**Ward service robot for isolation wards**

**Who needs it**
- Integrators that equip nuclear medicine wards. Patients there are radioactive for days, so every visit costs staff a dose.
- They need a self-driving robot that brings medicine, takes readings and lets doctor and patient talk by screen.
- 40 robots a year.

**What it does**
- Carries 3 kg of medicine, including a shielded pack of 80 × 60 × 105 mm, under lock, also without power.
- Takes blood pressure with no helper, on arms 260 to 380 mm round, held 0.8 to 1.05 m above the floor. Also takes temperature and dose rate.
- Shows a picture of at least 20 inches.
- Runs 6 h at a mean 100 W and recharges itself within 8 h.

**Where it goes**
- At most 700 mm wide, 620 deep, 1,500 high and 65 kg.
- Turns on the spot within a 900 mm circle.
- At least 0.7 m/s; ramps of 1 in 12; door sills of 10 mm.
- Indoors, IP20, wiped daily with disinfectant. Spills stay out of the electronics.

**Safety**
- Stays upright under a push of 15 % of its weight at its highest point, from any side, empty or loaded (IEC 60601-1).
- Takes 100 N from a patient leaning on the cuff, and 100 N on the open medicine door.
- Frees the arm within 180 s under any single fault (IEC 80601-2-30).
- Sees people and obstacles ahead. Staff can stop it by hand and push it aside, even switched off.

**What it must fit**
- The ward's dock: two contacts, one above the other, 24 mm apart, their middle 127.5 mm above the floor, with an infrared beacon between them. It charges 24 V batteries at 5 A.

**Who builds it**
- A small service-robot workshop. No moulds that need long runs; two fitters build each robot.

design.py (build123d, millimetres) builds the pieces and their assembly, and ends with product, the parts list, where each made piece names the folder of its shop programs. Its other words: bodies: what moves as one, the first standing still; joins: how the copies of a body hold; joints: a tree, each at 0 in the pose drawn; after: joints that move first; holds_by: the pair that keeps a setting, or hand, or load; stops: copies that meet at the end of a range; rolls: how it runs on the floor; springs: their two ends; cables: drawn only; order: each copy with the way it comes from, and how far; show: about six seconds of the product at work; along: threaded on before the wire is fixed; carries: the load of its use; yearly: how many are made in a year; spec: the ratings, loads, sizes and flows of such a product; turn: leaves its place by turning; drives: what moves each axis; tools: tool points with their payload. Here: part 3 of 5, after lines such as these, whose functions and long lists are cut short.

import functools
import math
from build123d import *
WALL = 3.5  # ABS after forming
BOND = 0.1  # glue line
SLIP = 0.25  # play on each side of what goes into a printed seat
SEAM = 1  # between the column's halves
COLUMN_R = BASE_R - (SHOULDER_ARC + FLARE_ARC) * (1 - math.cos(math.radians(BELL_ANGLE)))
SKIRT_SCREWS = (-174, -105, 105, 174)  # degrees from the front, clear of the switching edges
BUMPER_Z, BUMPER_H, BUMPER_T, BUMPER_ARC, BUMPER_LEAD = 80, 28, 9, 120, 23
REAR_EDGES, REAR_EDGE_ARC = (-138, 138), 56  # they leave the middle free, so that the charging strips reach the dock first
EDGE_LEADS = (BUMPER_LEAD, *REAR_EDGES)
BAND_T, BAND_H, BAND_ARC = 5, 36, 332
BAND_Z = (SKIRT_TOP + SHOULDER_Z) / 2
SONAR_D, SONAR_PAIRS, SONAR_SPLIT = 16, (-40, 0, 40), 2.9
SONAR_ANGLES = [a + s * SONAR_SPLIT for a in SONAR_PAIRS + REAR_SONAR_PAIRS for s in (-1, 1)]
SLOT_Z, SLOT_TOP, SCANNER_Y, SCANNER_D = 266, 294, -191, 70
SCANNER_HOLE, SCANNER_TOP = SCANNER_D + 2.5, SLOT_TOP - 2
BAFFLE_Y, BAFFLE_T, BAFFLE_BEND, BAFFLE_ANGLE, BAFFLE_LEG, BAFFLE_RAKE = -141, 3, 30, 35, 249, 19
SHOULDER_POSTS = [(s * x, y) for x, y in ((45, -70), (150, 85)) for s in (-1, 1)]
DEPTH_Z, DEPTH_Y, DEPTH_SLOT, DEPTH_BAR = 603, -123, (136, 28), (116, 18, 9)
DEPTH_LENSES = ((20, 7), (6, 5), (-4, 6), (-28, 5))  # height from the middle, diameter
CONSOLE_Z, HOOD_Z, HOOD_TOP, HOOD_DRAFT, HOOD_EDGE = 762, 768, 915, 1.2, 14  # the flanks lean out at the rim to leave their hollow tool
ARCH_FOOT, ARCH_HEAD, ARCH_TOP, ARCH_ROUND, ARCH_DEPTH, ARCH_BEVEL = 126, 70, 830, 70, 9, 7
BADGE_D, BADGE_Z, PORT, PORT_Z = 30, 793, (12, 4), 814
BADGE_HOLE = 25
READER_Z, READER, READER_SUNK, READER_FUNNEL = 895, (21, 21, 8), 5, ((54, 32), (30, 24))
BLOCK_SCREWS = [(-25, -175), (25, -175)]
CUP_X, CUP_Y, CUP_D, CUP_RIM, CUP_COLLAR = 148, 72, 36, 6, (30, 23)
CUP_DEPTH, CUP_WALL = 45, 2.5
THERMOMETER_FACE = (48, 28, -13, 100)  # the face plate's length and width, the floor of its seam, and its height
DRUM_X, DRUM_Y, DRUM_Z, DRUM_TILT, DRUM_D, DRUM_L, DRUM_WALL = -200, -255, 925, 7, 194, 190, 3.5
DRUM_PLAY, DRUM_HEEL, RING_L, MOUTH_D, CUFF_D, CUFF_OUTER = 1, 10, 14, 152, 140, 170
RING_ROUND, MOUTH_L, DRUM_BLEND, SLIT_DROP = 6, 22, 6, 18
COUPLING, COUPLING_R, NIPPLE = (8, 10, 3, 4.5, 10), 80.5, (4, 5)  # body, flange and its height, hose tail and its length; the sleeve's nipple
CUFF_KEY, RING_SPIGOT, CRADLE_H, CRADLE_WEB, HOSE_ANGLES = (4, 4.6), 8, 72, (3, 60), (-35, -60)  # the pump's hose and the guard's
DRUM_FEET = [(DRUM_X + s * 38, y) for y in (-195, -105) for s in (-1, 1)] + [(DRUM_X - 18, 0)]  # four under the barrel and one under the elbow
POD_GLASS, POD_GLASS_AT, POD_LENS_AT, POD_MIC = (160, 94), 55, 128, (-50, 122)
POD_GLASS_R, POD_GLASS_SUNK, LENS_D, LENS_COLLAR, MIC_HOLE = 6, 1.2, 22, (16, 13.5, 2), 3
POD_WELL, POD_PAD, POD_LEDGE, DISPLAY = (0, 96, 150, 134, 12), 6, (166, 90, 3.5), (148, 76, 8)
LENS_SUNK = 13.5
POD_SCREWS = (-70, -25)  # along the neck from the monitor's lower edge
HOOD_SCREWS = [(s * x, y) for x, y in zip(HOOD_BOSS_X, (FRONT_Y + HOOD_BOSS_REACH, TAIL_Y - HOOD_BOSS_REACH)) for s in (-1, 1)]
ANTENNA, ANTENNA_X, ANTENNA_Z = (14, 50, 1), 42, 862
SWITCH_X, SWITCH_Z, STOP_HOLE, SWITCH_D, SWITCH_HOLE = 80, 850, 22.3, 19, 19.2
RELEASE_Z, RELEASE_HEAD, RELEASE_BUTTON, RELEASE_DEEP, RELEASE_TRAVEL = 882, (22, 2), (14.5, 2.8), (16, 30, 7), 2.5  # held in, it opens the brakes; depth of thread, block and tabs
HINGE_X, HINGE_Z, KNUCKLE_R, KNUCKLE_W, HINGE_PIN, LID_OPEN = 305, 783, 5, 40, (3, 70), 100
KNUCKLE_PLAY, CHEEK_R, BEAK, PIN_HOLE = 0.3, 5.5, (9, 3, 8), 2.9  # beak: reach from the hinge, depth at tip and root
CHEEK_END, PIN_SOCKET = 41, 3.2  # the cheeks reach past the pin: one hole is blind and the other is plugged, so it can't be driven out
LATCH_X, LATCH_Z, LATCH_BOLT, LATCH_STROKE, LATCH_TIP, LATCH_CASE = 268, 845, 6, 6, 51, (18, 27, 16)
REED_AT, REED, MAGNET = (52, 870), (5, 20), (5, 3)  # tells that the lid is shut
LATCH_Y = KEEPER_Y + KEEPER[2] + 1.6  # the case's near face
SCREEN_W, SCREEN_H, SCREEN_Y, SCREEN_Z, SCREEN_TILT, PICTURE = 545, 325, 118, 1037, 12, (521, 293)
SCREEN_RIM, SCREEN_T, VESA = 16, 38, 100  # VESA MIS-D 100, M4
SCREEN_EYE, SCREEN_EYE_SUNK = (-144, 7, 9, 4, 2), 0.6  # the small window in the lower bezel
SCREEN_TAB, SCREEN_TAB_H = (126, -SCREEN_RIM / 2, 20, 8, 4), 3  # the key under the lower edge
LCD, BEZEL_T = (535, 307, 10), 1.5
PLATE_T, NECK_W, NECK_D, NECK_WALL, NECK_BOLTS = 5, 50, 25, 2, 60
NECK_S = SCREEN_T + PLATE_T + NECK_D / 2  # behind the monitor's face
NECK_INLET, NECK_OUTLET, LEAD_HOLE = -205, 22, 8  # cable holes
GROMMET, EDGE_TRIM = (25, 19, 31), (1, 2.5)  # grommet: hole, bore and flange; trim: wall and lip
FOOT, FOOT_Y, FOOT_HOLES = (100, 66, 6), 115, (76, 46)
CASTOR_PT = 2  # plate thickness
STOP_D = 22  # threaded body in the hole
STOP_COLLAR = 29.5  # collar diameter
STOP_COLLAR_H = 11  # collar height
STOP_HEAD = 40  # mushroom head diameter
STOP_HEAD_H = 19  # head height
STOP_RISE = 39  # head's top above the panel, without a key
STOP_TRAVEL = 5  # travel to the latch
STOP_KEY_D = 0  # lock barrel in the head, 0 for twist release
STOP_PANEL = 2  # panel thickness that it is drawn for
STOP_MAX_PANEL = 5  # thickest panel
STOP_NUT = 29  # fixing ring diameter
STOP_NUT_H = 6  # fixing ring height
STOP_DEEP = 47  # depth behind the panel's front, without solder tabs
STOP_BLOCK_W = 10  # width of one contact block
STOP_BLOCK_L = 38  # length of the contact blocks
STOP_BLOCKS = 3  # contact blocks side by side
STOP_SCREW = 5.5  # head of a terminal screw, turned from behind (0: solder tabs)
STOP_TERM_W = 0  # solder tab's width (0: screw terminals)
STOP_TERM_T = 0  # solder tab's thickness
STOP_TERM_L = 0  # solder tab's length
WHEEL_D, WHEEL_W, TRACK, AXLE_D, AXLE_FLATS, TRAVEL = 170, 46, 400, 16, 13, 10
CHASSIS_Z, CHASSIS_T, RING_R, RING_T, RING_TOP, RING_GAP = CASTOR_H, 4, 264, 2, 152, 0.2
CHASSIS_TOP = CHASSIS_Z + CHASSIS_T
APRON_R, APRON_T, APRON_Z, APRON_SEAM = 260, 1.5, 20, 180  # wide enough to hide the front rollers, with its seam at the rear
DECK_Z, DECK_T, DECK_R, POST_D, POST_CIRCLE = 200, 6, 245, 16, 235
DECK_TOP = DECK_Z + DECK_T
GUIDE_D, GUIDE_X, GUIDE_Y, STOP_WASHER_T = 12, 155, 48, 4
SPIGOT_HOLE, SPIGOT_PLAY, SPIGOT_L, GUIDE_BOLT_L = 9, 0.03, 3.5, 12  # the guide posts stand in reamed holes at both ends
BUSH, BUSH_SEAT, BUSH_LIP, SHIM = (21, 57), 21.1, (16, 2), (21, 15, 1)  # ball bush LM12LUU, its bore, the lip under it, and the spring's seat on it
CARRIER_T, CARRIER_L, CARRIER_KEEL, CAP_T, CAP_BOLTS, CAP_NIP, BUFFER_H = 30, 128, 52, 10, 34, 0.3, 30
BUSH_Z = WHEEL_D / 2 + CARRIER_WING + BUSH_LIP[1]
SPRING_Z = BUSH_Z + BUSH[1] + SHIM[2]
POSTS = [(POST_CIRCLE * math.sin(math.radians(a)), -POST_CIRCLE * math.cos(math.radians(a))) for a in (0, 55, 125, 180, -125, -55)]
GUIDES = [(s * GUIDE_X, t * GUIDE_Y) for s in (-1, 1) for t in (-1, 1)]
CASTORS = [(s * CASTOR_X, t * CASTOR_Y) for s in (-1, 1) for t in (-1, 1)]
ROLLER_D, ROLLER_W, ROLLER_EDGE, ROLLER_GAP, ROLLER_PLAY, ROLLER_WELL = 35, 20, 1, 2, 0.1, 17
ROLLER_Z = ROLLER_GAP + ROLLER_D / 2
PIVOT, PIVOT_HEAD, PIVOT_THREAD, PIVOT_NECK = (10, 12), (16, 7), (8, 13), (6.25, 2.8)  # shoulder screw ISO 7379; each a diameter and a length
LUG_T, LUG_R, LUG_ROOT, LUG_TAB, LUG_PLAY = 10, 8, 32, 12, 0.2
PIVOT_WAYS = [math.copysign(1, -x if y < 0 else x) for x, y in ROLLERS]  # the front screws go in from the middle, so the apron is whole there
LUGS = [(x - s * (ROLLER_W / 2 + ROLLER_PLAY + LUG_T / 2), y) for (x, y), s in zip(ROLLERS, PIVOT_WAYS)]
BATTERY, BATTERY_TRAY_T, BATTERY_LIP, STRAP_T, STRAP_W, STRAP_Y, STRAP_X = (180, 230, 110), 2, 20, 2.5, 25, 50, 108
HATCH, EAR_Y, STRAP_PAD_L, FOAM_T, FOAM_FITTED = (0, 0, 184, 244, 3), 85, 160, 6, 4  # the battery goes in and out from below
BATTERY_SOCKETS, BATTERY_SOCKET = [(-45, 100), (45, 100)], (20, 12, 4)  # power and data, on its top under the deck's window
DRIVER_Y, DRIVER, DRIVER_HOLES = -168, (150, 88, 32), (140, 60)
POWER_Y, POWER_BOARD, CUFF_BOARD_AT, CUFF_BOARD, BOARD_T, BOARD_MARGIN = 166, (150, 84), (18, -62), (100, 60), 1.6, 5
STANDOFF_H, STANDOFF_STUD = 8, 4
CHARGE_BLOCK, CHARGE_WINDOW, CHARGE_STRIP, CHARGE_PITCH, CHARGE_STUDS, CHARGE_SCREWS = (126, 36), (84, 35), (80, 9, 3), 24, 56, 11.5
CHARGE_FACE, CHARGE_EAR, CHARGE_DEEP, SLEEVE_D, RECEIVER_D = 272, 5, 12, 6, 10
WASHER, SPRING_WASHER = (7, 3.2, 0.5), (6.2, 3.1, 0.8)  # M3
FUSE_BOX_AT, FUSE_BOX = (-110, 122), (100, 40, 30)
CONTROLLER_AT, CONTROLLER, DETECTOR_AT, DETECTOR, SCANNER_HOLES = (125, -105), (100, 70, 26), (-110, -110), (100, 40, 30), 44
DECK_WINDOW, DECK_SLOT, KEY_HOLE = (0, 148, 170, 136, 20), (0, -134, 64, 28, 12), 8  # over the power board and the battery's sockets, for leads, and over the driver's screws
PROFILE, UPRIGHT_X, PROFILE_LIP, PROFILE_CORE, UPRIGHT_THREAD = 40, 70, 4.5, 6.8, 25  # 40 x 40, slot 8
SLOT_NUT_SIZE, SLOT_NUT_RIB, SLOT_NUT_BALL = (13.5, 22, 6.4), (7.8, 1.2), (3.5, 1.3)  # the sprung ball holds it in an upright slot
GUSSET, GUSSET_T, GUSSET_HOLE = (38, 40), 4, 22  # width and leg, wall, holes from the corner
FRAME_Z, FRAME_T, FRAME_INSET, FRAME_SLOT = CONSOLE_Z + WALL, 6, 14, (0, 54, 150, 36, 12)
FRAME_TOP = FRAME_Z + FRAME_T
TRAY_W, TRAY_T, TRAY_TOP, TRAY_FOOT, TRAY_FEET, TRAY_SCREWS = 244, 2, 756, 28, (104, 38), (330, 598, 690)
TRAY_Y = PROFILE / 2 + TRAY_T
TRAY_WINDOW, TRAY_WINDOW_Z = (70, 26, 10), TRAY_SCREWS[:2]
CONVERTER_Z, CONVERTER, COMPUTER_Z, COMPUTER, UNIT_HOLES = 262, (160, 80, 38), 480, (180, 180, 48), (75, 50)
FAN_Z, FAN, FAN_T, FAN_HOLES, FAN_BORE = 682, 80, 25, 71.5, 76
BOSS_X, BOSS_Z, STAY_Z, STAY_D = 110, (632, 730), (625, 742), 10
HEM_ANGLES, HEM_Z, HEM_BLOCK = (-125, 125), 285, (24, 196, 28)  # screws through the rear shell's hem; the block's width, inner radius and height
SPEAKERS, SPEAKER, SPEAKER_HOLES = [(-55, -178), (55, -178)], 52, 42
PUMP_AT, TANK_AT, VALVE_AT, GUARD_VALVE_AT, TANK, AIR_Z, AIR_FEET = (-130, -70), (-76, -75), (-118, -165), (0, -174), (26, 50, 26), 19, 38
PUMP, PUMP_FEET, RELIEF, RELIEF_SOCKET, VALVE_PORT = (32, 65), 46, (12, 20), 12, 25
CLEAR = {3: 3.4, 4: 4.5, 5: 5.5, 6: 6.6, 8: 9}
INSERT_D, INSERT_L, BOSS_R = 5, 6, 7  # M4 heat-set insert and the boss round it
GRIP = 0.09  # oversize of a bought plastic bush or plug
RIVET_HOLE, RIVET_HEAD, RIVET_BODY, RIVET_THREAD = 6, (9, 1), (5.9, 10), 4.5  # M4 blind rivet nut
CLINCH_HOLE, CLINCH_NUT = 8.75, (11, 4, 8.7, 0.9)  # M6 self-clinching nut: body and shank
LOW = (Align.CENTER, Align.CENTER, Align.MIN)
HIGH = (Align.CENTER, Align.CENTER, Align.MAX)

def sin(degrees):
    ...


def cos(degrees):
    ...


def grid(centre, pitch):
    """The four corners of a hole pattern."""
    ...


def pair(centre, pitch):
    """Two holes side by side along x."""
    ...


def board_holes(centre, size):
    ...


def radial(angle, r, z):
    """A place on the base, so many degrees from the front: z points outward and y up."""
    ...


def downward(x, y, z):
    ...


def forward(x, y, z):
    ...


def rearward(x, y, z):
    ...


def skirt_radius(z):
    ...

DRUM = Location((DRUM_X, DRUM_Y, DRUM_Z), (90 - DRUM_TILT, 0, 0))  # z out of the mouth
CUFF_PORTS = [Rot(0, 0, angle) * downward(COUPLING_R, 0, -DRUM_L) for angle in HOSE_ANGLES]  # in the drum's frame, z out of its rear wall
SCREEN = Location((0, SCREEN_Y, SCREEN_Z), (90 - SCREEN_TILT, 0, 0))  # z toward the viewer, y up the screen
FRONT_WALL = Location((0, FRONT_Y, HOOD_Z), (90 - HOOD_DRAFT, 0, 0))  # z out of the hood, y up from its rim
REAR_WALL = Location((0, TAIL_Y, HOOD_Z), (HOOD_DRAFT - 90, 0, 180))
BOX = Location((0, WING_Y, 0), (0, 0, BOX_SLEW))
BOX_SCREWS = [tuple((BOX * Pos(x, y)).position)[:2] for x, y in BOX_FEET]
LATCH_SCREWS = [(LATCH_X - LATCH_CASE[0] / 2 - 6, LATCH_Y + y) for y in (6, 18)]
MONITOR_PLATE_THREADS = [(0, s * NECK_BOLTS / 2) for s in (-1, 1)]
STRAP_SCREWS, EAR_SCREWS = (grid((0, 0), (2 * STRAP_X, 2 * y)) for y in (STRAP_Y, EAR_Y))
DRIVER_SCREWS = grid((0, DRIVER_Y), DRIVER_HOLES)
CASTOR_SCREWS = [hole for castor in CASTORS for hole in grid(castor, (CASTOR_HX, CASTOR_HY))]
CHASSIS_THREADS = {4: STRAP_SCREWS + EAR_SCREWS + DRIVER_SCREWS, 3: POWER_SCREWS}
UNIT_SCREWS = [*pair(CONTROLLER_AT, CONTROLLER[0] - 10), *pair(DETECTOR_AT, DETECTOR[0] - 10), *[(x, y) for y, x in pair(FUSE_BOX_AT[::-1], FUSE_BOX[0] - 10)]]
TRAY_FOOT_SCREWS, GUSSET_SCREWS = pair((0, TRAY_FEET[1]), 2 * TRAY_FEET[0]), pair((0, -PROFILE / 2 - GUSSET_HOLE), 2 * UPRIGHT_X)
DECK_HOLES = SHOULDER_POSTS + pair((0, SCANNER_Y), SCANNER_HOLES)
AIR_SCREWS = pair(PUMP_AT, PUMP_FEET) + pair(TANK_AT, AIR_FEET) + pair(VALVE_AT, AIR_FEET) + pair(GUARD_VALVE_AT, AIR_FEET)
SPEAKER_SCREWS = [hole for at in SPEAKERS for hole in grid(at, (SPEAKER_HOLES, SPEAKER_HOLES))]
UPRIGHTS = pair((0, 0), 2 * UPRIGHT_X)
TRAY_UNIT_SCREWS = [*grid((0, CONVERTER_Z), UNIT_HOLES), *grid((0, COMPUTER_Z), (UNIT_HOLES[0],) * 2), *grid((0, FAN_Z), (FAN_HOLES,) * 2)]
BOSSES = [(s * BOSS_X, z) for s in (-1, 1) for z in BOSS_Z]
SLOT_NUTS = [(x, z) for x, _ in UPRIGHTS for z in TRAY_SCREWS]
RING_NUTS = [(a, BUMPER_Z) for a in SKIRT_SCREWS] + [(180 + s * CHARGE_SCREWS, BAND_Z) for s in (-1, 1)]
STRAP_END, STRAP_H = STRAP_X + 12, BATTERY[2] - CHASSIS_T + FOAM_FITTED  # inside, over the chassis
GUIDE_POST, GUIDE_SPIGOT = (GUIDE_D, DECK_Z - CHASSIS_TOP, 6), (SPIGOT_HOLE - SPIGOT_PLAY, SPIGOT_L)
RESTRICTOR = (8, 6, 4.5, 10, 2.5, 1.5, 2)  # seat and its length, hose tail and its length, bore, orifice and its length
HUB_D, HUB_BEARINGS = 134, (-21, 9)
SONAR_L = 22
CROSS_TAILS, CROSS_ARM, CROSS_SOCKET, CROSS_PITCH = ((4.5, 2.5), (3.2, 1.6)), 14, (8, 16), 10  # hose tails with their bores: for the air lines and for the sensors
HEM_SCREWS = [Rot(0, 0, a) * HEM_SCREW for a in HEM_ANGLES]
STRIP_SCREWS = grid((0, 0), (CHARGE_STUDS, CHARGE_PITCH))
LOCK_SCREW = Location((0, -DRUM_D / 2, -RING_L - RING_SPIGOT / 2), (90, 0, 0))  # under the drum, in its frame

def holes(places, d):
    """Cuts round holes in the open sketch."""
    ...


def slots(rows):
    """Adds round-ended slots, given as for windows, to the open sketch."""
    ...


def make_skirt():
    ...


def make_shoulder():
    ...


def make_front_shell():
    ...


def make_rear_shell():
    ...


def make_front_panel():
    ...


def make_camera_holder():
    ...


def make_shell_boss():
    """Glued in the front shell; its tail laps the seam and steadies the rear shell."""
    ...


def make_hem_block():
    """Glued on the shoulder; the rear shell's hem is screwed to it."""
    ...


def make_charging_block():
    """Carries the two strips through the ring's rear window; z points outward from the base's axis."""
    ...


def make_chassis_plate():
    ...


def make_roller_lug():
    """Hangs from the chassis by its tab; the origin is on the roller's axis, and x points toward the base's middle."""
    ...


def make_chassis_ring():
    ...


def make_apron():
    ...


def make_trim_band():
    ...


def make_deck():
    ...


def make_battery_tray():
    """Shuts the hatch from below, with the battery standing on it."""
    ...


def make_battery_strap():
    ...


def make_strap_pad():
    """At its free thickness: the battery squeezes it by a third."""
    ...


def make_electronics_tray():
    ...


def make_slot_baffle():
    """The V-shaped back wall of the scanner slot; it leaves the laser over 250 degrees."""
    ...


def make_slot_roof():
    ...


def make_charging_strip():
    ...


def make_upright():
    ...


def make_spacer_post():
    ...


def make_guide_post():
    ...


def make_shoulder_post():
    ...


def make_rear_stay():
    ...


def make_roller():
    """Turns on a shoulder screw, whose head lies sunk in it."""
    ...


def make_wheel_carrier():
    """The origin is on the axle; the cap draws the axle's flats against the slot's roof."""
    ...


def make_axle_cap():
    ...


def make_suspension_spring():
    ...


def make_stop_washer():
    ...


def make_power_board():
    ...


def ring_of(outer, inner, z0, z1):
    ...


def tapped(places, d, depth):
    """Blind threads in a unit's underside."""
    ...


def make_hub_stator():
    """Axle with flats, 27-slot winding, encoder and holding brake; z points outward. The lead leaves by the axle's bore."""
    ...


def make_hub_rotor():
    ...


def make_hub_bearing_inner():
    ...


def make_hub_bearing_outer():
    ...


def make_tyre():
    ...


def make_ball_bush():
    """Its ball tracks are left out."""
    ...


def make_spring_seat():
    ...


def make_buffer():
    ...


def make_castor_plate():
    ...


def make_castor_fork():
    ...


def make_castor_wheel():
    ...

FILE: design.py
def make_battery():
    with BuildPart() as pack:
        Box(*BATTERY, align=LOW)
        fillet(pack.edges().filter_by(Axis.Y), 4)
        with Locations(*[(x, y, BATTERY[2]) for x, y in BATTERY_SOCKETS]):
            Box(*BATTERY_SOCKET, align=LOW)
    return pack.part


def flanged_case(size, places, d, fins):
    """An electronics case on a 2 mm base with screw holes in its ears."""
    length, width, height = size
    with BuildPart() as case:
        with BuildSketch():
            RectangleRounded(length, width, 3)
            holes(places, d)
        extrude(amount=2)
        Box(length - 20, width, height, align=LOW)
        if fins:
            with Locations((0, 0, height)):
                with GridLocations(8, 0, fins, 1):
                    Box(4, width, 8, mode=Mode.SUBTRACT)
    return case.part


def make_motor_driver():
    return flanged_case(DRIVER, grid((0, 0), DRIVER_HOLES), CLEAR[4], 0)


def make_base_controller():
    return flanged_case(CONTROLLER, pair((0, 0), CONTROLLER[0] - 10), CLEAR[4], 7)


def make_gamma_detector():
    return flanged_case(DETECTOR, pair((0, 0), DETECTOR[0] - 10), CLEAR[4], 0)


def make_fuse_box():
    return flanged_case(FUSE_BOX, pair((0, 0), FUSE_BOX[0] - 10), CLEAR[4], 0)


def finned_case(size, places):
    length, width, height = size
    with BuildPart() as case:
        Box(*size, align=LOW)
        fillet(case.edges().filter_by(Axis.Y), 3)
        with Locations((0, 0, height)):
            with GridLocations(9, 0, int(length / 9) - 2, 1):
                Box(5, width, 8, mode=Mode.SUBTRACT)
        tapped(places, 4, 8)
    return case.part


def make_converter():
    return finned_case(CONVERTER, grid((0, 0), UNIT_HOLES))


def make_computer():
    return finned_case(COMPUTER, grid((0, 0), (UNIT_HOLES[0],) * 2))  # VESA 75


def make_fan():
    with BuildPart() as fan:
        with BuildSketch():
            RectangleRounded(FAN, FAN, 4)
            Circle(FAN_BORE / 2, mode=Mode.SUBTRACT)
            holes(grid((0, 0), (FAN_HOLES, FAN_HOLES)), 4)
        extrude(amount=FAN_T)
        Cylinder(17.5, FAN_T, align=LOW)
        for turn in (0, 90):
            with Locations(Location((0, 0, FAN_T), (0, 0, turn))):
                Box(FAN - 2, 3, 3, align=HIGH)  # struts
        with Locations(*[Rot(0, 0, 360 * k / 7) * Location((26, 0, 10), (35, 0, 0)) for k in range(7)]):
            Box(19, 17, 1.2)
    return fan.part


def make_scanner():
    with BuildPart() as scanner:
        Box(60, 60, 44, align=LOW)
        fillet(scanner.edges().filter_by(Axis.Z), 10)
        with Locations((0, 0, 44)):
            Cylinder(SCANNER_D / 2, SCANNER_TOP - DECK_TOP - 44, align=LOW)
        fillet(scanner.edges().sort_by(Axis.Z)[-1], 3)
        tapped(pair((0, 0), SCANNER_HOLES), 4, 10)
    return scanner.part


def make_sonar():
    with BuildPart() as sonar:
        Cylinder(SONAR_D / 2 + 2, 1.2, align=LOW)
        Cylinder(SONAR_D / 2, SONAR_L, align=HIGH)
        with Locations((0, 0, 0.4)):
            Cylinder(SONAR_D / 2 - 1.5, 1, align=LOW, mode=Mode.SUBTRACT)
    return sonar.part


def rod_of(d, length):
    with BuildPart() as rod:
        Cylinder(d / 2, length, align=LOW)
        chamfer(rod.edges().filter_by(GeomType.CIRCLE), 0.15)
    return rod.part


def make_dock_receiver():
    return rod_of(RECEIVER_D, CHARGE_DEEP)


def make_reed_switch():
    return rod_of(*REED)


def make_lid_magnet():
    return rod_of(*MAGNET)


def switching_edge(arc):
    """Stuck to the skirt, drawn round its front; its lead leaves from the channel in its back."""
    low, high = BUMPER_Z - BUMPER_H / 2, BUMPER_Z + BUMPER_H / 2
    face = skirt_radius(BUMPER_Z) + BUMPER_T
    with BuildPart() as edge:
        with BuildSketch(Plane.XZ.rotated((0, 0, -90 - arc / 2))) as section:
            Polygon((skirt_radius(low) + BOND, low), (face, low), (face, high), (skirt_radius(high) + BOND, high), align=None)
            fillet(section.vertices().group_by(Axis.X)[-1], 7)
        revolve(axis=Axis.Z, revolution_arc=arc)
        with BuildSketch(Plane.XZ.rotated((0, 0, -87 - arc / 2))):
            with Locations((skirt_radius(BUMPER_Z), BUMPER_Z)):
                Rectangle(7, 10)
        revolve(axis=Axis.Z, revolution_arc=arc - 6, mode=Mode.SUBTRACT)
    return edge.part


def make_bumper():
    return switching_edge(BUMPER_ARC)


def make_rear_edge():
    return switching_edge(REAR_EDGE_ARC)


def depth_lenses():
    for z, d in DEPTH_LENSES:
        with Locations((0, z)):
            Circle(d / 2)


def make_depth_camera():
    with BuildPart() as bar:
        with BuildSketch():
            SlotOverall(*DEPTH_BAR[:2], rotation=90)
        extrude(amount=-DEPTH_BAR[2])
        add(make_depth_optics(), mode=Mode.SUBTRACT)
    return bar.part


def make_depth_optics():
    with BuildPart() as optics:
        with BuildSketch():
            depth_lenses()
        extrude(amount=-DEPTH_BAR[2])
        with Locations((0, -4, -DEPTH_BAR[2])):
            Box(10, 64, 2, align=LOW)
    return optics.part


def make_cuff_sleeve():
    """Stretch fabric over a bladder, on two hoops; slack, it lies in eight pleats and sags to a slit."""
    front, rear = -RING_L - RING_SPIGOT, DRUM_WALL - DRUM_L
    open_end = (CUFF_D / 2 - 2, CUFF_D / 2, 1, 0)
    pleats = ((-0.01, *open_end), (0.1, 49, 58, 0.8, 0.2), (0.35, 36, 54, 0.3, 1), (0.7, 47, 57, 0.6, 0.5), (1.01, *open_end))  # along, crest, fold, height to width, drop
    with BuildPart() as sleeve:
        with Locations((0, 0, front)):
            Cylinder(CUFF_OUTER / 2, front - rear, align=HIGH)
        with Locations((0, 0, front), (0, 0, rear + 12)):
            Cylinder(DRUM_D / 2 - DRUM_WALL - 0.3, 4, align=HIGH)
        with Locations((0, DRUM_WALL - DRUM_D / 2, 0)):
            Box(CUFF_KEY[0] + 0.5, CUFF_KEY[1] + 0.5, DRUM_L, align=HIGH, mode=Mode.SUBTRACT)
        for along, crest, fold, sag, drop in pleats:
            with BuildSketch(Plane((0, -drop * SLIT_DROP, front + along * (rear - front)))):
                with BuildLine():
                    points = [Vector(sin(22.5 * k), -sag * cos(22.5 * k)) * (fold, crest)[k % 2] for k in range(16)]
                    add(Edge.make_spline(points, periodic=True, parameters=list(range(17))))
                make_face()
        loft(mode=Mode.SUBTRACT)
        with Locations(*[port * Pos(0, 0, -DRUM_WALL) for port in CUFF_PORTS]):
            Cylinder(NIPPLE[0] / 2, NIPPLE[1], align=LOW)  # plugs into the coupling as the sleeve slides home
    return sleeve.part


def make_air_coupling():
    """The sleeve's socket, with its O-ring left out, simplified; z points out of the drum's rear wall."""
    body, flange, flange_h, tail, tail_l = COUPLING
    with BuildPart() as coupling:
        Cylinder(body / 2, DRUM_WALL, align=HIGH)
        Cylinder(flange / 2, flange_h, align=LOW)
        Cylinder(tail / 2, flange_h + tail_l, align=LOW)
        Cylinder(CROSS_TAILS[0][1] / 2, 3 * tail_l, mode=Mode.SUBTRACT)
        with Locations((0, 0, -DRUM_WALL)):
            Cylinder(NIPPLE[0] / 2 + 0.05, NIPPLE[1], align=LOW, mode=Mode.SUBTRACT)
    return coupling.part


def make_pump():
    with BuildPart() as pump:
        with BuildSketch():
            RectangleRounded(PUMP_FEET + 10, 20, 4)
            holes(pair((0, 0), PUMP_FEET), CLEAR[3])
        extrude(amount=2.5)
        Box(PUMP[0] / 2, 20, AIR_Z, align=LOW)
        with Locations(rearward(0, 0, AIR_Z)):
            Cylinder(PUMP[0] / 2, PUMP[1] / 2, align=LOW)
            Cylinder(PUMP[0] / 2 - 2, PUMP[1] / 2, align=HIGH)  # motor
            Cylinder(RESTRICTOR[2] / 2, PUMP[1] / 2 + RESTRICTOR[3], align=LOW)
    return pump.part


def make_relief_valve():
    """A spring-loaded poppet, which needs no power; its spigot points toward -z."""
    with BuildPart() as valve:
        Cylinder(RELIEF[0] / 2, RELIEF[1], align=LOW)
        Cylinder(RESTRICTOR[2] / 2, RELIEF_SOCKET / 2, align=HIGH)
        Cylinder(RESTRICTOR[4] / 2, RELIEF_SOCKET, mode=Mode.SUBTRACT)
        with Locations((0, 0, RELIEF[1])):
            Cylinder(RESTRICTOR[4] / 2, RELIEF_SOCKET, mode=Mode.SUBTRACT)  # vent
    return valve.part


def make_dump_valve():
    with BuildPart() as valve:
        with BuildSketch():
            RectangleRounded(AIR_FEET + 10, 14, 4)
            holes(pair((0, 0), AIR_FEET), CLEAR[3])
        extrude(amount=2.5)
        Box(18, 30, AIR_Z + 8, align=LOW)
        with Locations(rearward(0, 0, AIR_Z)):
            Cylinder(RESTRICTOR[2] / 2, VALVE_PORT, align=LOW)
    return valve.part


def make_speaker():
    with BuildPart() as speaker:
        with BuildSketch():
            RectangleRounded(SPEAKER, SPEAKER, 5)
            holes(grid((0, 0), (SPEAKER_HOLES, SPEAKER_HOLES)), CLEAR[3])
        extrude(amount=1.5)
        Cone(24, 14, 16, align=LOW)
        with Locations((0, 0, 16)):
            Cylinder(20, 16, align=LOW)
        Cone(22, 7, 10, align=LOW, mode=Mode.SUBTRACT)
    return speaker.part


def make_latch_case():
    """In the medicine box's frame."""
    near, (width, length, height) = LATCH_Y, LATCH_CASE
    with BuildPart() as case:
        with Locations((LATCH_X, near + length / 2, LATCH_Z)):
            Box(width, length, height)
        with BuildSketch(Plane.XY.offset(LATCH_Z - height / 2)):
            with Locations((LATCH_X - 6, near + length / 2 - 1)):
                Rectangle(width + 10, length - 4)
            holes(LATCH_SCREWS, 3.2)
        extrude(amount=1.5)
        with Locations((LATCH_X, near, LATCH_Z)):
            Box(LATCH_BOLT + 0.2, 2 * (LATCH_TIP + 24 + LATCH_STROKE - near), LATCH_BOLT + 0.2, mode=Mode.SUBTRACT)
    return case.part


def make_latch_bolt():
    """Bevelled toward the lid, which pushes it back as it shuts."""
    h = LATCH_BOLT / 2
    with BuildPart() as bolt:
        with BuildSketch(Plane((LATCH_X, LATCH_TIP, LATCH_Z))):
            Polygon((-h, 0), (0.6 - h, 0), (h, 5.4), (h, 24), (-h, 24), align=None)
        extrude(amount=h, both=True)
    return bolt.part


def make_hinge_pin():
    with BuildPart() as pin:
        Cylinder(HINGE_PIN[0] / 2, HINGE_PIN[1], align=LOW)
        chamfer(pin.edges().filter_by(GeomType.CIRCLE), 0.3)
    return pin.part


def make_hinge_plug():
    """Fills the hole behind the pin, flush with the cheek."""
    with BuildPart() as plug:
        Cylinder(PIN_HOLE / 2 - BOND / 2, CHEEK_END - HINGE_PIN[1] / 2, align=LOW)
    return plug.part


def make_code_reader():
    with BuildPart() as reader:
        Box(*READER, align=LOW)
        with Locations((0, 0, READER[2])):
            Cylinder(4, 2, mode=Mode.SUBTRACT)
    return reader.part


def make_badge_ring():
    with BuildPart() as ring:
        Cylinder(BADGE_D / 2, 2, align=LOW)
        chamfer(ring.edges().sort_by(Axis.Z)[-1], 0.8)
        Cylinder(BADGE_HOLE / 2 - SLIP, 12, align=HIGH)
        add(make_badge_face(), mode=Mode.SUBTRACT)
    return ring.part


def make_badge_face():
    with BuildPart() as face:
        Cylinder(BADGE_D / 2 - 4, 2, align=LOW)
    return face.part


def make_pod_display():
    with BuildPart() as display:
        with BuildSketch():
            RectangleRounded(*POD_GLASS, POD_GLASS_R)
        extrude(amount=1.5)
        with Locations((0, 2, 0)):
            Box(*DISPLAY, align=HIGH)
    return display.part


def make_pod_camera():
    with BuildPart() as camera:
        with Locations((0, 0, 2.5)):
            Cylinder(LENS_D / 2, LENS_SUNK + 2.5, align=HIGH)
            Cone(4, 8, 1.5, align=HIGH, mode=Mode.SUBTRACT)
    return camera.part


def make_antenna():
    with BuildPart() as antenna:
        Box(*ANTENNA, align=HIGH)
    return antenna.part


def make_microphone():
    with BuildPart() as capsule:
        Cylinder(4.85, 4.5, align=HIGH)
    return capsule.part


def make_thermometer():
    """Stands on its handle; the sensor looks toward -y."""
    with BuildPart() as body:
        for z, width, depth, y in ((0, 24, 24, 0), (45, 27, 27, 0), (66, 27, 27, 0), (78, 35, 34, -2), (105, 37, 36, -2), (128, 37, 30, 2), (134, 30, 22, 3)):
            with BuildSketch(Plane((0, y, z))):
                RectangleRounded(width, depth, 0.42 * min(width, depth))
        loft(ruled=True)
        length, width, y, z = THERMOMETER_FACE
        with BuildSketch(Plane(forward(0, y, z))):  # the seam round its face plate
            SlotOverall(length, width, rotation=90)
            SlotOverall(length - 2 * SEAM, width - 2 * SEAM, rotation=90, mode=Mode.SUBTRACT)
        extrude(amount=width, mode=Mode.SUBTRACT)
        add(make_thermometer_sensor(), mode=Mode.SUBTRACT)
    return body.part


def make_thermometer_sensor():
    with BuildPart() as sensor:
        with Locations(forward(0, -5, 95)):
            Cylinder(11, 17, align=LOW)
        with Locations(forward(0, -5, 114)):
            Cylinder(3.5, 14, align=LOW)
        with Locations(forward(0, -5, 105)):
            Box(4, 20, 3, align=LOW)
    return sensor.part

def make_monitor():
    """The origin is the middle of the front's lower edge, y up the screen."""
    with BuildPart() as case:
        with BuildSketch(Plane((0, SCREEN_H / 2, 0))):
            RectangleRounded(SCREEN_W, SCREEN_H, 4)
        extrude(amount=-SCREEN_RIM)
        chamfer(case.faces().sort_by(Axis.Z)[-1].edges(), 1)
        for size, z in (((SCREEN_W - 40, SCREEN_H - 40), -SCREEN_RIM), ((340, 210), -SCREEN_T)):  # rear bulge
            with BuildSketch(Plane((0, SCREEN_H / 2, z))):
                RectangleRounded(*size, 25)
        loft()
        with Locations((0, SCREEN_H / 2 + 3, 0)):
            Box(*PICTURE, 8, mode=Mode.SUBTRACT)
        with Locations((0, SCREEN_H / 2 + 3, -BEZEL_T)):
            Box(LCD[0] + 3, LCD[1] + 3, LCD[2], align=HIGH, mode=Mode.SUBTRACT)
        with Locations(forward(58, 0, -SCREEN_RIM / 2)):
            Cylinder(4, 4, align=LOW)  # menu stick
        with BuildSketch(Plane.XZ):
            slots([SCREEN_TAB])
        extrude(amount=SCREEN_TAB_H)
        with BuildSketch():
            slots([SCREEN_EYE])
        extrude(amount=-SCREEN_EYE_SUNK, mode=Mode.SUBTRACT)
        with Locations((0, SCREEN_H / 2, -SCREEN_T)):
            Box(30, 80, 6, mode=Mode.SUBTRACT)
            tapped(grid((0, 0), (VESA, VESA)), 4, 8)  # VESA MIS-D 100
    return case.part


def make_monitor_panel():
    with BuildPart() as panel:
        with Locations((0, SCREEN_H / 2 + 3, -BEZEL_T)):
            Box(*LCD, align=HIGH)
    return panel.part


def make_neck_plug():
    with BuildPart() as plug:
        with BuildSketch():
            RectangleRounded(NECK_W, NECK_D, 3)
        extrude(amount=3)
        with BuildSketch():
            RectangleRounded(NECK_W - 2 * NECK_WALL + GRIP, NECK_D - 2 * NECK_WALL + GRIP, 2)
        extrude(amount=-11)
    return plug.part


def make_stop_body():
    with BuildPart() as body:
        Cylinder(STOP_COLLAR / 2, STOP_COLLAR_H, align=(Align.CENTER, Align.CENTER, Align.MIN))
        fillet(body.edges().group_by(Axis.Z)[-1], 1.2)
        Cylinder(STOP_D / 2, STOP_MAX_PANEL + STOP_NUT_H + 2, rotation=(180, 0, 0), align=(Align.CENTER, Align.CENTER, Align.MIN))
        with Locations((0, 0, STOP_COLLAR_H)):
            Cylinder(0.41 * STOP_D + 0.15, 2 * STOP_TRAVEL + 2, mode=Mode.SUBTRACT)  # the head's stem slides here
    return body.part


def make_stop_head():
    with BuildPart() as head:
        with Locations((0, 0, STOP_RISE - STOP_HEAD_H / 2)):
            Cylinder(STOP_HEAD / 2, STOP_HEAD_H)
        fillet(head.edges().group_by(Axis.Z)[-1], 0.5 * STOP_HEAD_H)
        fillet(head.edges().group_by(Axis.Z)[0], 1.5)
        with Locations((0, 0, STOP_COLLAR_H - 0.8)):
            Cylinder(0.41 * STOP_D, STOP_RISE - STOP_COLLAR_H - 2, align=(Align.CENTER, Align.CENTER, Align.MIN))
        if STOP_KEY_D:
            with Locations((0, 0, STOP_RISE - 1)):
                Cylinder(STOP_KEY_D / 2, 5, align=(Align.CENTER, Align.CENTER, Align.MIN))
            with Locations((0, 0, STOP_RISE + 4)):
                Box(2, 0.55 * STOP_KEY_D, 6, mode=Mode.SUBTRACT)  # keyway
        else:
            with BuildSketch(Plane.XY.offset(STOP_RISE)):  # arrows that show the way to turn
                for a in (0, 120, 240):
                    SlotArc(CenterArc((0, 0), 0.19 * STOP_HEAD, a, 60), 0.035 * STOP_HEAD)
                    with Locations(Location((0.19 * STOP_HEAD * math.cos(math.radians(a)), 0.19 * STOP_HEAD * math.sin(math.radians(a)), 0), (0, 0, a + 30))):
                        RegularPolygon(0.07 * STOP_HEAD, 3)
            extrude(amount=-0.7, mode=Mode.SUBTRACT)
    return head.part


def make_stop_nut():
    with BuildPart() as nut:
        with Locations((0, 0, -STOP_PANEL - STOP_NUT_H / 2)):
            Cylinder(STOP_NUT / 2, STOP_NUT_H)
            with PolarLocations(STOP_NUT / 2, 12):
                Cylinder(0.05 * STOP_NUT, STOP_NUT_H, mode=Mode.SUBTRACT)
            Cylinder(STOP_D / 2, STOP_NUT_H, mode=Mode.SUBTRACT)
    return nut.part


def make_stop_contacts():
    top = -STOP_MAX_PANEL - STOP_NUT_H - 2
    with BuildPart() as contacts:
        with Locations((0, 0, top - 3)):
            Box(STOP_COLLAR, STOP_COLLAR, 6)  # coupling on the body's end
        fillet(contacts.edges().filter_by(Axis.Z), 2)
        with Locations((0, 0, (top - 6 - STOP_DEEP) / 2)):
            with GridLocations(STOP_BLOCK_W, 0, STOP_BLOCKS, 1):
                Box(STOP_BLOCK_W - 0.3, STOP_BLOCK_L, STOP_DEEP + top - 6)
        if STOP_SCREW:
            with GridLocations(STOP_BLOCK_W, STOP_BLOCK_L, STOP_BLOCKS, 2):
                with Locations((0, 0, 8 - STOP_DEEP)):
                    Box(4.5, 12, 4.5, mode=Mode.SUBTRACT)  # the wire goes in at the block's end
            with GridLocations(STOP_BLOCK_W, STOP_BLOCK_L - 10, STOP_BLOCKS, 2):
                with Locations((0, 0, -STOP_DEEP)):
                    Cylinder(STOP_SCREW / 2 + 0.5, 6, mode=Mode.SUBTRACT)
                with Locations((0, 0, 2.2 - STOP_DEEP)):
                    Cylinder(STOP_SCREW / 2, 2.4)  # terminal screw, sunk
                with Locations((0, 0, 1 - STOP_DEEP)):
                    Box(STOP_SCREW, 1, 1.6, mode=Mode.SUBTRACT)
        else:
            with Locations((0, 0, -STOP_DEEP - STOP_TERM_L / 2)):
                with GridLocations(STOP_BLOCK_W, STOP_BLOCK_L - 1.6 * STOP_TERM_W, STOP_BLOCKS, 2):
                    Box(STOP_TERM_W, STOP_TERM_T, STOP_TERM_L)
    return contacts.part


def make_main_switch():
    with BuildPart() as switch:
        Cone(11, 9.5, 2, align=LOW)
        Cylinder(7, 3, align=LOW)
        Cylinder(SWITCH_D / 2, 20, align=HIGH)
    return switch.part


def make_switch_nut():
    with BuildPart() as nut:
        with BuildSketch(Plane.XY.offset(-WALL)):
            RegularPolygon(11, 6, major_radius=False)
            Circle(SWITCH_D / 2, mode=Mode.SUBTRACT)
        extrude(amount=-3)
    return nut.part


def make_release_body():
    (head, head_h), (threaded, deep, tabs) = RELEASE_HEAD, RELEASE_DEEP
    with BuildPart() as body:
        Cylinder(head / 2, head_h, align=LOW)
        chamfer(body.edges().sort_by(Axis.Z)[-1], 0.8)
        Cylinder(SWITCH_D / 2, threaded, align=HIGH)
        Cylinder(SWITCH_D / 2 - 1, deep, align=HIGH)
        with Locations((0, 0, -deep)):
            with GridLocations(4.75, 0, 3, 1):
                Box(0.5, 2.8, tabs, align=HIGH)
        with Locations((0, 0, head_h)):
            Cylinder(RELEASE_BUTTON[0] / 2 + 0.1, 2 * RELEASE_TRAVEL + 0.1, align=HIGH, mode=Mode.SUBTRACT)
    return body.part


def make_release_button():
    with BuildPart() as button:
        with Locations((0, 0, RELEASE_HEAD[1] - RELEASE_TRAVEL)):
            Cylinder(RELEASE_BUTTON[0] / 2, RELEASE_BUTTON[1], align=LOW)
        fillet(button.edges().sort_by(Axis.Z)[-1], 0.25)
    return button.part


def make_lead_bush():
    """A soft sleeve that is pushed into the ring's hole from inside."""
    with BuildPart() as bush:
        Cylinder(LEAD_HOLE / 2 + 1.5, 1, align=LOW)
        Cylinder(LEAD_HOLE / 2 + 0.3, RING_T + 0.2, align=HIGH)
        Cylinder(LEAD_HOLE / 2 - 1, 10, mode=Mode.SUBTRACT)
    return bush.part


def make_neck_grommet():
    """For a wall that lies from z = 0 downward."""
    hole, bore, outer = GROMMET
    with BuildPart() as ring:
        with Locations((0, 0, 1), (0, 0, -NECK_WALL - 1)):
            Cylinder(outer / 2, 2)
        fillet(ring.edges().filter_by(GeomType.CIRCLE), 0.8)
        Cylinder(hole / 2, NECK_WALL, align=HIGH)
        Cylinder(bore / 2, 10, mode=Mode.SUBTRACT)
    return ring.part


def edge_trim(window, t):
    """A U-section strip round a cable window in sheet that lies from z = 0 up to t."""
    *_, length, width, radius = window
    wall, lip = EDGE_TRIM
    with BuildPart() as trim:
        for grow, z, height in ((lip, -wall, wall), (0, 0, t), (lip, t, wall)):
            with BuildSketch(Plane.XY.offset(z)):
                RectangleRounded(length + 2 * grow, width + 2 * grow, radius + grow)
                RectangleRounded(length - 2 * wall, width - 2 * wall, radius - wall, mode=Mode.SUBTRACT)
            extrude(amount=height)
    return trim.part


def make_deck_trim():
    return edge_trim(DECK_SLOT, DECK_T)


def make_frame_trim():
    return edge_trim(FRAME_SLOT, FRAME_T)


def make_tray_trim():
    return edge_trim(TRAY_WINDOW, TRAY_T)


# ---------------------------------------------------------------- standard parts


@functools.cache
def screw(kind, d, length):
    """A socket cap (ISO4762), button head (ISO7380) or pan head (ISO7045, TAPPING) screw."""
    across, high = {"ISO4762": ({3: 5.5, 4: 7, 5: 8.5, 6: 10, 8: 13}.get(d), d), "ISO7380": ({4: 7.6, 6: 10.5}.get(d), 0.55 * d)}.get(kind, (5.6, 2.4))
    with BuildPart() as part:
        Cylinder(across / 2, high, align=LOW)
        fillet(part.edges().sort_by(Axis.Z)[-1], 0.1 * d if kind == "ISO4762" else 0.75 * high)
        Cylinder(d / 2, length, align=HIGH)
        chamfer(part.edges().sort_by(Axis.Z)[0], 0.1 * d)
        with BuildSketch(Plane.XY.offset(high)):
            RegularPolygon(0.42 * d if kind == "ISO4762" else 0.3 * d, 6, major_radius=False)
        extrude(amount=-0.55 * high, mode=Mode.SUBTRACT)
    return part.part


def make_guide_bolt():
    """Hexagon flange bolt DIN 6921; its flange spans the spigot's hole."""
    with BuildPart() as bolt:
        Cylinder(7.1, 1.1, align=LOW)
        with BuildSketch():
            RegularPolygon(5, 6, major_radius=False)
        extrude(amount=6.6)
        Cylinder(GUIDE_POST[2] / 2, GUIDE_BOLT_L, align=HIGH)
        chamfer(bolt.edges().sort_by(Axis.Z)[0], 0.6)
    return bolt.part


def make_roller_screw():
    """The origin is on the shoulder's end, which bears on the lug."""
    with BuildPart() as pivot:
        Cylinder(PIVOT[0] / 2, PIVOT[1], align=LOW)
        with Locations((0, 0, PIVOT[1])):
            Cylinder(PIVOT_HEAD[0] / 2, PIVOT_HEAD[1], align=LOW)
        with BuildSketch(Plane.XY.offset(PIVOT[1] + PIVOT_HEAD[1])):
            RegularPolygon(2.5, 6, major_radius=False)
        extrude(amount=-4.2, mode=Mode.SUBTRACT)
        Cylinder(PIVOT_NECK[0] / 2, PIVOT_NECK[1], align=HIGH)
        with Locations((0, 0, -PIVOT_NECK[1])):
            Cylinder(PIVOT_THREAD[0] / 2, PIVOT_THREAD[1] - PIVOT_NECK[1], align=HIGH)
        chamfer(pivot.edges().sort_by(Axis.Z)[0], 0.6)
    return pivot.part


def make_strip_sleeve():
    return ring_of(SLEEVE_D, WASHER[1], 0, CHARGE_DEEP)


def make_strip_washer():
    return ring_of(*WASHER[:2], 0, WASHER[2])


def make_strip_spring_washer():
    """Pressed flat, without its split."""
    return ring_of(*SPRING_WASHER[:2], 0, SPRING_WASHER[2])


def make_clinch_nut():
    d, height, shank, sunk = CLINCH_NUT
    with BuildPart() as nut:
        Cylinder(d / 2, height, align=LOW)
        Cylinder(shank / 2, sunk, align=HIGH)
        Cylinder(3, 20, mode=Mode.SUBTRACT)
    return nut.part


def make_rivet_nut():
    """As sold: setting folds its neck to a collar behind the wall."""
    with BuildPart() as nut:
        Cylinder(RIVET_HEAD[0] / 2, RIVET_HEAD[1], align=LOW)
        Cylinder(RIVET_BODY[0] / 2, RIVET_BODY[1], align=HIGH)
        chamfer(nut.faces().sort_by(Axis.Z)[0].edges(), 0.4)
        Cylinder(2, 30, mode=Mode.SUBTRACT)
        with Locations((0, 0, RIVET_THREAD - RIVET_BODY[1])):
            Cylinder(2.35, 10, align=LOW, mode=Mode.SUBTRACT)
    return nut.part


def make_insert():
    return ring_of(INSERT_D, 4, -INSERT_L, 0)


def make_slot_nut():
    """For the 8 mm slot; z = 0 bears on the lips."""
    (width, length, thick), (ball, out), end = SLOT_NUT_SIZE, SLOT_NUT_BALL, 8
    with BuildPart() as nut:
        with Locations((0, length / 2 - end, 0)):
            Box(width, length, thick, align=HIGH)
            chamfer(nut.edges().filter_by(Axis.Y).group_by(Axis.Z)[0], 2.4)
            Box(SLOT_NUT_RIB[0], length, SLOT_NUT_RIB[1], align=LOW)
        with Locations((0, length - end - ball / 2 - 0.6, ball / 2 - thick - out)):
            Sphere(ball / 2)
        Cylinder(2.5, 20, mode=Mode.SUBTRACT)
    return nut.part


def make_gusset():
    """A die-cast corner bracket for the profile; its legs run along y and z."""
    width, leg = GUSSET
    with BuildPart() as gusset:
        with BuildSketch(Plane.YZ):
            Polygon((0, 0), (leg, 0), (leg, GUSSET_T), (GUSSET_T, leg), (0, leg), align=None)
        extrude(amount=width / 2, both=True)
        with Locations((0, GUSSET_T, GUSSET_T)):
            Box(width - 2 * GUSSET_T, leg, leg, align=(Align.CENTER, Align.MIN, Align.MIN), mode=Mode.SUBTRACT)
        with Locations(Pos(0, GUSSET_HOLE, 0), forward(0, 0, GUSSET_HOLE)):
            Cylinder(CLEAR[5] / 2, 3 * GUSSET_T, mode=Mode.SUBTRACT)
    return gusset.part


def make_standoff():
    with BuildPart() as standoff:
        with BuildSketch():
            RegularPolygon(2.75, 6, major_radius=False)
        extrude(amount=STANDOFF_H)
        Cylinder(1.5, STANDOFF_STUD, align=HIGH)
        with Locations((0, 0, STANDOFF_H)):
            Cylinder(1.5, 6, align=HIGH, mode=Mode.SUBTRACT)
    return standoff.part


# ---------------------------------------------------------------- places

AXLE_Z = WHEEL_D / 2
SIDES = (-1, 1)  # left and right, seen from the front
WHEELS = [Location(Plane((s * TRACK / 2, 0, AXLE_Z), (0, s, 0), (s, 0, 0))) for s in SIDES]
TRAILING = [Location((x, y, CHASSIS_Z), (0, 0, -90)) for x, y in CASTORS]
LUG_PLACES = [Location((x, y, ROLLER_Z), (0, 0, -math.copysign(90, y))) * forward(0, LUG_T / 2, 0) for x, y in LUGS]
PIVOTS = [Location(Plane((x + s * LUG_T / 2, y, ROLLER_Z), (0, s, 0), (s, 0, 0))) for (x, y), s in zip(LUGS, PIVOT_WAYS)]  # z from the lug into the roller
GUIDE_BOLTS = [downward(x, y, CHASSIS_Z) for x, y in GUIDES] + [Pos(x, y, DECK_TOP) for x, y in GUIDES]
NECK = SCREEN * rearward(0, 0, -NECK_S)
CHARGE = radial(180, 0, BAND_Z)
STUDS = [CHARGE * downward(x, y, CHARGE_FACE - CHARGE_DEEP) for x, y in STRIP_SCREWS]  # z inward from the block's back
BATTERY_Z, STRAPS = CHASSIS_Z, [(0, s * STRAP_Y) for s in SIDES]
SOCKET_Z = BATTERY_Z + BATTERY[2] + BATTERY_SOCKET[2]
POWER_TOP, CUFF_TOP = (z + STANDOFF_H + BOARD_T for z in (CHASSIS_TOP, FRAME_TOP))
AIR_LINE = FRAME_TOP + AIR_Z
CROSS_Y = TANK_AT[1] - TANK[1] / 2 - RESTRICTOR[3] - CROSS_SOCKET[1] / 2
GUARD_Y = CROSS_Y - CROSS_PITCH
HOOD_BOSSES = [Location((x, y, FRAME_TOP), (0, 0, 180 * (y > 0))) for x, y in HOOD_SCREWS]
SHELL_BOSSES = [Location((0, 0, z), (0, 180 * (x < 0), 0)) for x, z in BOSSES]
GUSSETS = [Location((x, -PROFILE / 2, z), turn) for z, turn in ((DECK_TOP, (0, 0, 180)), (FRAME_Z, (180, 0, 0))) for x, _ in UPRIGHTS]
ANTENNAS = [REAR_WALL * Pos(s * ANTENNA_X, ANTENNA_Z - HOOD_Z, -WALL - BOND) for s in SIDES]
BADGE = FRONT_WALL * Pos(0, BADGE_Z - HOOD_Z, -WALL - BOND - ARCH_DEPTH)
THERMOMETER = Pos(CUP_X, CUP_Y, HOOD_TOP - CUP_DEPTH)

# Screws that clamp metal to metal are set with medium threadlocker
SCREWS = {  # name: kind, thread, length, places
    "Castor screw": ("ISO7380", 6, 10, [downward(x, y, CHASSIS_Z - CASTOR_PT) for x, y in CASTOR_SCREWS]),
    "Post screw": ("ISO4762", 6, 16, [downward(x, y, CHASSIS_Z) for x, y in POSTS]),
    "Deck screw": ("ISO4762", 6, 16, [Pos(x, y, DECK_TOP) for x, y in POSTS]),
    "Cap screw": ("ISO4762", 6, 20, [downward(x, y, AXLE_Z - AXLE_FLATS / 2 - CAP_T) for x, y in grid((0, 0), (2 * GUIDE_X, CAP_BOLTS))]),
    "Buffer screw": ("ISO4762", 6, 12, [Pos(s * GUIDE_X, 0, DECK_TOP) for s in SIDES]),
    "Strap screw": ("ISO4762", 4, 8, [Pos(x, y, CHASSIS_TOP + STRAP_T) for x, y in STRAP_SCREWS]),
    "Hatch screw": ("ISO4762", 4, 6, [downward(x, y, CHASSIS_Z - BATTERY_TRAY_T) for x, y in EAR_SCREWS]),
    "Driver screw": ("ISO4762", 4, 6, [Pos(x, y, CHASSIS_TOP + 2) for x, y in DRIVER_SCREWS]),
    "Power board screw": ("ISO7045", 3, 6, [Pos(x, y, POWER_TOP) for x, y in CHASSIS_THREADS[3]]),
    "Strip screw": ("ISO7045", 3, 16, [stud * Pos(0, 0, WASHER[2] + SPRING_WASHER[2]) for stud in STUDS]),
    "Charging block screw": ("ISO7380", 4, 16, [radial(180 + s * CHARGE_SCREWS, RING_R + CHARGE_EAR, BAND_Z) for s in SIDES]),
    "Upright foot screw": ("ISO4762", 8, 25, [downward(x, y, DECK_Z) for x, y in UPRIGHTS]),
    "Upright head screw": ("ISO4762", 8, 25, [Pos(x, y, FRAME_TOP) for x, y in UPRIGHTS]),
    "Gusset foot screw": ("ISO4762", 5, 10, [gusset * Pos(0, GUSSET_HOLE, GUSSET_T) for gusset in GUSSETS]),
    "Gusset screw": ("ISO4762", 5, 14, [gusset * rearward(0, GUSSET_T, GUSSET_HOLE) for gusset in GUSSETS]),
    "Deck under screw": ("ISO4762", 4, 14, [downward(x, y, DECK_Z) for x, y in DECK_HOLES]),
    "Unit screw": ("ISO4762", 4, 8, [Pos(x, y, DECK_TOP + 2) for x, y in UNIT_SCREWS]),
    "Tray unit screw": ("ISO4762", 4, 8, [forward(x, PROFILE / 2, z) for x, z in TRAY_UNIT_SCREWS]),
    "Tray screw": ("ISO4762", 5, 12, [rearward(x, TRAY_Y, z) for x, z in SLOT_NUTS]),
    "Tray foot screw": ("ISO4762", 5, 8, [Pos(x, y, DECK_TOP + TRAY_T) for x, y in TRAY_FOOT_SCREWS]),
    "Shoulder screw": ("ISO7380", 4, 12, [Pos(x, y, SLOT_Z) for x, y in SHOULDER_POSTS]),
    "Stay screw": ("ISO4762", 4, 10, [forward(0, PROFILE / 2, z) for z in STAY_Z]),
    "Air screw": ("ISO7045", 3, 8, [Pos(x, y, FRAME_TOP + 2.5) for x, y in AIR_SCREWS]),
    "Speaker screw": ("ISO7045", 3, 6, [Pos(x, y, FRAME_TOP + 1.5) for x, y in SPEAKER_SCREWS]),
    "Cuff board screw": ("ISO7045", 3, 6, [Pos(x, y, CUFF_TOP) for x, y in board_holes(CUFF_BOARD_AT, CUFF_BOARD)]),
    "Latch screw": ("TAPPING", 2.9, 9.5, [BOX * Pos(x, y, LATCH_Z - LATCH_CASE[2] / 2 + 1.5) for x, y in LATCH_SCREWS]),
    "Box screw": ("ISO7380", 4, 16, [downward(x, y, CONSOLE_Z) for x, y in BOX_SCREWS]),
    "Hood screw": ("ISO7380", 4, 16, [downward(x, y, CONSOLE_Z) for x, y in HOOD_SCREWS]),
    "Drum screw": ("ISO7380", 4, 16, [downward(x, y, CONSOLE_Z) for x, y in DRUM_FEET]),
    "Ring lock screw": ("TAPPING", 2.9, 9.5, [DRUM * LOCK_SCREW]),
    "Block screw": ("ISO7380", 4, 8, [downward(x, y, HOOD_TOP - WALL) for x, y in BLOCK_SCREWS]),
    "Neck screw": ("ISO7380", 6, 12, [downward(x, y, FRAME_Z) for x, y in grid((0, FOOT_Y), FOOT_HOLES)]),
    "Pod screw": ("ISO7380", 4, 16, [SCREEN * downward(0, y, -NECK_S - NECK_D / 2 - POD_PAD) for y in POD_SCREWS]),
    "Monitor screw": ("ISO4762", 4, 10, [SCREEN * downward(x, y, -SCREEN_T - PLATE_T) for x, y in grid((0, SCREEN_H / 2), (VESA, VESA))]),
    "Neck bolt": ("ISO4762", 5, 8, [SCREEN * downward(0, SCREEN_H / 2 + y, -SCREEN_T - PLATE_T - NECK_WALL) for _, y in MONITOR_PLATE_THREADS]),
    "Skirt screw": ("ISO7380", 4, 16, [radial(a, skirt_radius(BUMPER_Z + 2), BUMPER_Z) for a in SKIRT_SCREWS]),
    "Front shell screw": ("ISO4762", 4, 8, [rearward(x, TRAY_Y, z) for x, z in BOSSES]),
    "Rear shell screw": ("ISO7380", 4, 12, [rearward(0, COLUMN_R, z) for z in STAY_Z]),
    "Hem screw": ("ISO7380", 4, 10, HEM_SCREWS),
}


def screws(name):
    *size, places = SCREWS[name]
    return placed(screw(*size), places)


def placed(piece, places):
    return [place * piece for place in places]


def standing(piece, places, z):
    return [Pos(x, y, z) * piece for x, y in places]


if __name__ == "__main__":
    insert, standoff, rivet_nut = make_insert(), make_standoff(), make_rivet_nut()
    assembly = Compound(children=[
        Pos(0, 0, CHASSIS_Z) * make_chassis_plate(),  # Chassis plate-1
        Pos(0, 0, CHASSIS_Z) * make_chassis_ring(),  # Chassis ring-1
        Pos(0, 0, APRON_Z) * make_apron(),  # Apron-1
        *placed(make_roller_lug(), LUG_PLACES),  # Roller lug
        *placed(make_roller(), [pivot * Pos(0, 0, ROLLER_PLAY) for pivot in PIVOTS]),  # Roller
        *placed(make_roller_screw(), PIVOTS),  # Roller screw
        *placed(make_lead_bush(), [radial(a, RING_R - RING_T - 0.05, BUMPER_Z) * downward(0, 0, 0) for a in EDGE_LEADS]),  # Lead bush
        *placed(make_castor_plate(), TRAILING),  # Castor plate
        *placed(make_castor_fork(), TRAILING),  # Castor fork
        *placed(make_castor_wheel(), TRAILING),  # Castor wheel
        *standing(make_clinch_nut(), CASTOR_SCREWS, CHASSIS_TOP),  # Castor nut
        *placed(rivet_nut, [radial(a, RING_R, z) for a, z in RING_NUTS]),  # Ring nut
        *standing(make_spacer_post(), POSTS, CHASSIS_TOP),  # Spacer post
        *standing(make_guide_post(), GUIDES, CHASSIS_TOP),  # Guide post
        *placed(make_guide_bolt(), GUIDE_BOLTS),  # Guide bolt
        *standing(make_stop_washer(), GUIDES, CHASSIS_TOP),  # Stop washer
        *standing(make_suspension_spring(), GUIDES, SPRING_Z),  # Suspension spring
        *standing(make_wheel_carrier(), pair((0, 0), 2 * GUIDE_X), AXLE_Z),  # Wheel carrier
        *standing(make_axle_cap(), pair((0, 0), 2 * GUIDE_X), AXLE_Z - AXLE_FLATS / 2 - CAP_T),  # Axle cap
        *standing(make_ball_bush(), GUIDES, BUSH_Z),  # Ball bush
        *standing(make_spring_seat(), GUIDES, BUSH_Z + BUSH[1]),  # Spring seat
        *placed(make_hub_stator(), WHEELS),  # Hub stator
        *placed(make_hub_rotor(), WHEELS),  # Hub rotor
        *placed(make_tyre(), WHEELS),  # Tyre
        *placed(make_hub_bearing_inner(), [w * Pos(0, 0, z) for w in WHEELS for z in HUB_BEARINGS]),  # Hub bearing inner ring
        *placed(make_hub_bearing_outer(), [w * Pos(0, 0, z) for w in WHEELS for z in HUB_BEARINGS]),  # Hub bearing outer ring
        *placed(make_buffer(), [downward(s * GUIDE_X, 0, DECK_Z) for s in SIDES]),  # Buffer
        Pos(0, 0, BATTERY_Z - BATTERY_TRAY_T) * make_battery_tray(),  # Battery tray-1
        Pos(0, 0, BATTERY_Z) * make_battery(),  # Battery-1
        *standing(make_battery_strap(), STRAPS, CHASSIS_TOP),  # Battery strap
        *standing(make_strap_pad(), STRAPS, CHASSIS_TOP + STRAP_H - FOAM_T),  # Strap pad
        Pos(0, DRIVER_Y, CHASSIS_TOP) * make_motor_driver(),  # Motor driver-1
        *standing(standoff, CHASSIS_THREADS[3], CHASSIS_TOP),  # Power board standoff
        Pos(0, POWER_Y, POWER_TOP - BOARD_T) * make_power_board(),  # Power board-1
        Pos(0, 0, BAND_Z - BAND_H / 2) * make_trim_band(),  # Trim band-1
        *placed(make_sonar(), [radial(a, RING_R + BAND_T, BAND_Z) for a in SONAR_ANGLES]),  # Sonar
        CHARGE * make_charging_block(),  # Charging block-1
        *placed(make_charging_strip(), [CHARGE * Pos(0, s * CHARGE_PITCH / 2, CHARGE_FACE) for s in SIDES]),  # Charging strip
        *placed(make_strip_sleeve(), [stud * Pos(0, 0, -CHARGE_DEEP) for stud in STUDS]),  # Strip sleeve
        *placed(make_strip_washer(), STUDS),  # Strip washer
        *placed(make_strip_spring_washer(), [stud * Pos(0, 0, WASHER[2]) for stud in STUDS]),  # Strip spring washer
        CHARGE * downward(0, 0, CHARGE_FACE) * make_dock_receiver(),  # Dock receiver-1
        Pos(0, 0, DECK_Z) * make_deck(),  # Deck-1
        Pos(*DECK_SLOT[:2], DECK_Z) * make_deck_trim(),  # Deck trim-1
        *standing(make_upright(), UPRIGHTS, DECK_TOP),  # Upright
        *standing(make_shoulder_post(), SHOULDER_POSTS, DECK_TOP),  # Shoulder post
        Pos(0, SCANNER_Y, DECK_TOP) * make_scanner(),  # Laser scanner-1
        Pos(*CONTROLLER_AT, DECK_TOP) * make_base_controller(),  # Base controller-1
        Pos(*DETECTOR_AT, DECK_TOP) * make_gamma_detector(),  # Gamma detector-1
        Location((*FUSE_BOX_AT, DECK_TOP), (0, 0, 90)) * make_fuse_box(),  # Fuse box-1
        *placed(make_slot_nut(), [rearward(x, PROFILE / 2 - PROFILE_LIP, z) for x, z in SLOT_NUTS]),  # Slot nut
        *placed(make_gusset(), GUSSETS),  # Gusset
        *placed(make_slot_nut(), [gusset * rearward(0, -PROFILE_LIP, GUSSET_HOLE) for gusset in GUSSETS]),  # Gusset nut
        Location() * make_electronics_tray(),  # Electronics tray-1
        *placed(make_tray_trim(), [forward(0, TRAY_Y, z) for z in TRAY_WINDOW_Z]),  # Tray trim
        rearward(0, TRAY_Y, CONVERTER_Z) * make_converter(),  # Converter-1
        rearward(0, TRAY_Y, COMPUTER_Z) * make_computer(),  # Computer-1
        rearward(0, TRAY_Y, FAN_Z) * make_fan(),  # Fan-1
        *placed(make_rear_stay(), [rearward(0, TRAY_Y, z) for z in STAY_Z]),  # Rear stay
        Location() * make_skirt(),  # Skirt-1
        Location() * make_bumper(),  # Bumper-1
        *placed(make_rear_edge(), [Rot(0, 0, a) for a in REAR_EDGES]),  # Rear edge
        Location() * make_shoulder(),  # Shoulder-1
        Pos(0, BAFFLE_Y + BAFFLE_BEND + BAFFLE_T, SLOT_Z) * make_slot_baffle(),  # Slot baffle-1
        Pos(0, 0, SLOT_TOP) * make_slot_roof(),  # Slot roof-1
        *placed(make_hem_block(), [Rot(0, 0, a) for a in HEM_ANGLES]),  # Hem block
        *placed(insert, [place * Pos(0, 0, -WALL - BOND) for place in HEM_SCREWS]),  # Hem insert
        Location() * make_front_shell(),  # Front shell-1
        Location() * make_rear_shell(),  # Rear shell-1
        Location() * make_front_panel(),  # Front panel-1

        Location() * make_camera_holder(),  # Camera holder-1
        forward(0, DEPTH_Y, DEPTH_Z) * make_depth_camera(),  # Depth camera-1
        forward(0, DEPTH_Y, DEPTH_Z) * make_depth_optics(),  # Depth camera optics-1
        *placed(make_shell_boss(), SHELL_BOSSES),  # Shell boss
        *placed(insert, [rearward(x, PROFILE / 2, z) for x, z in BOSSES]),  # Shell insert
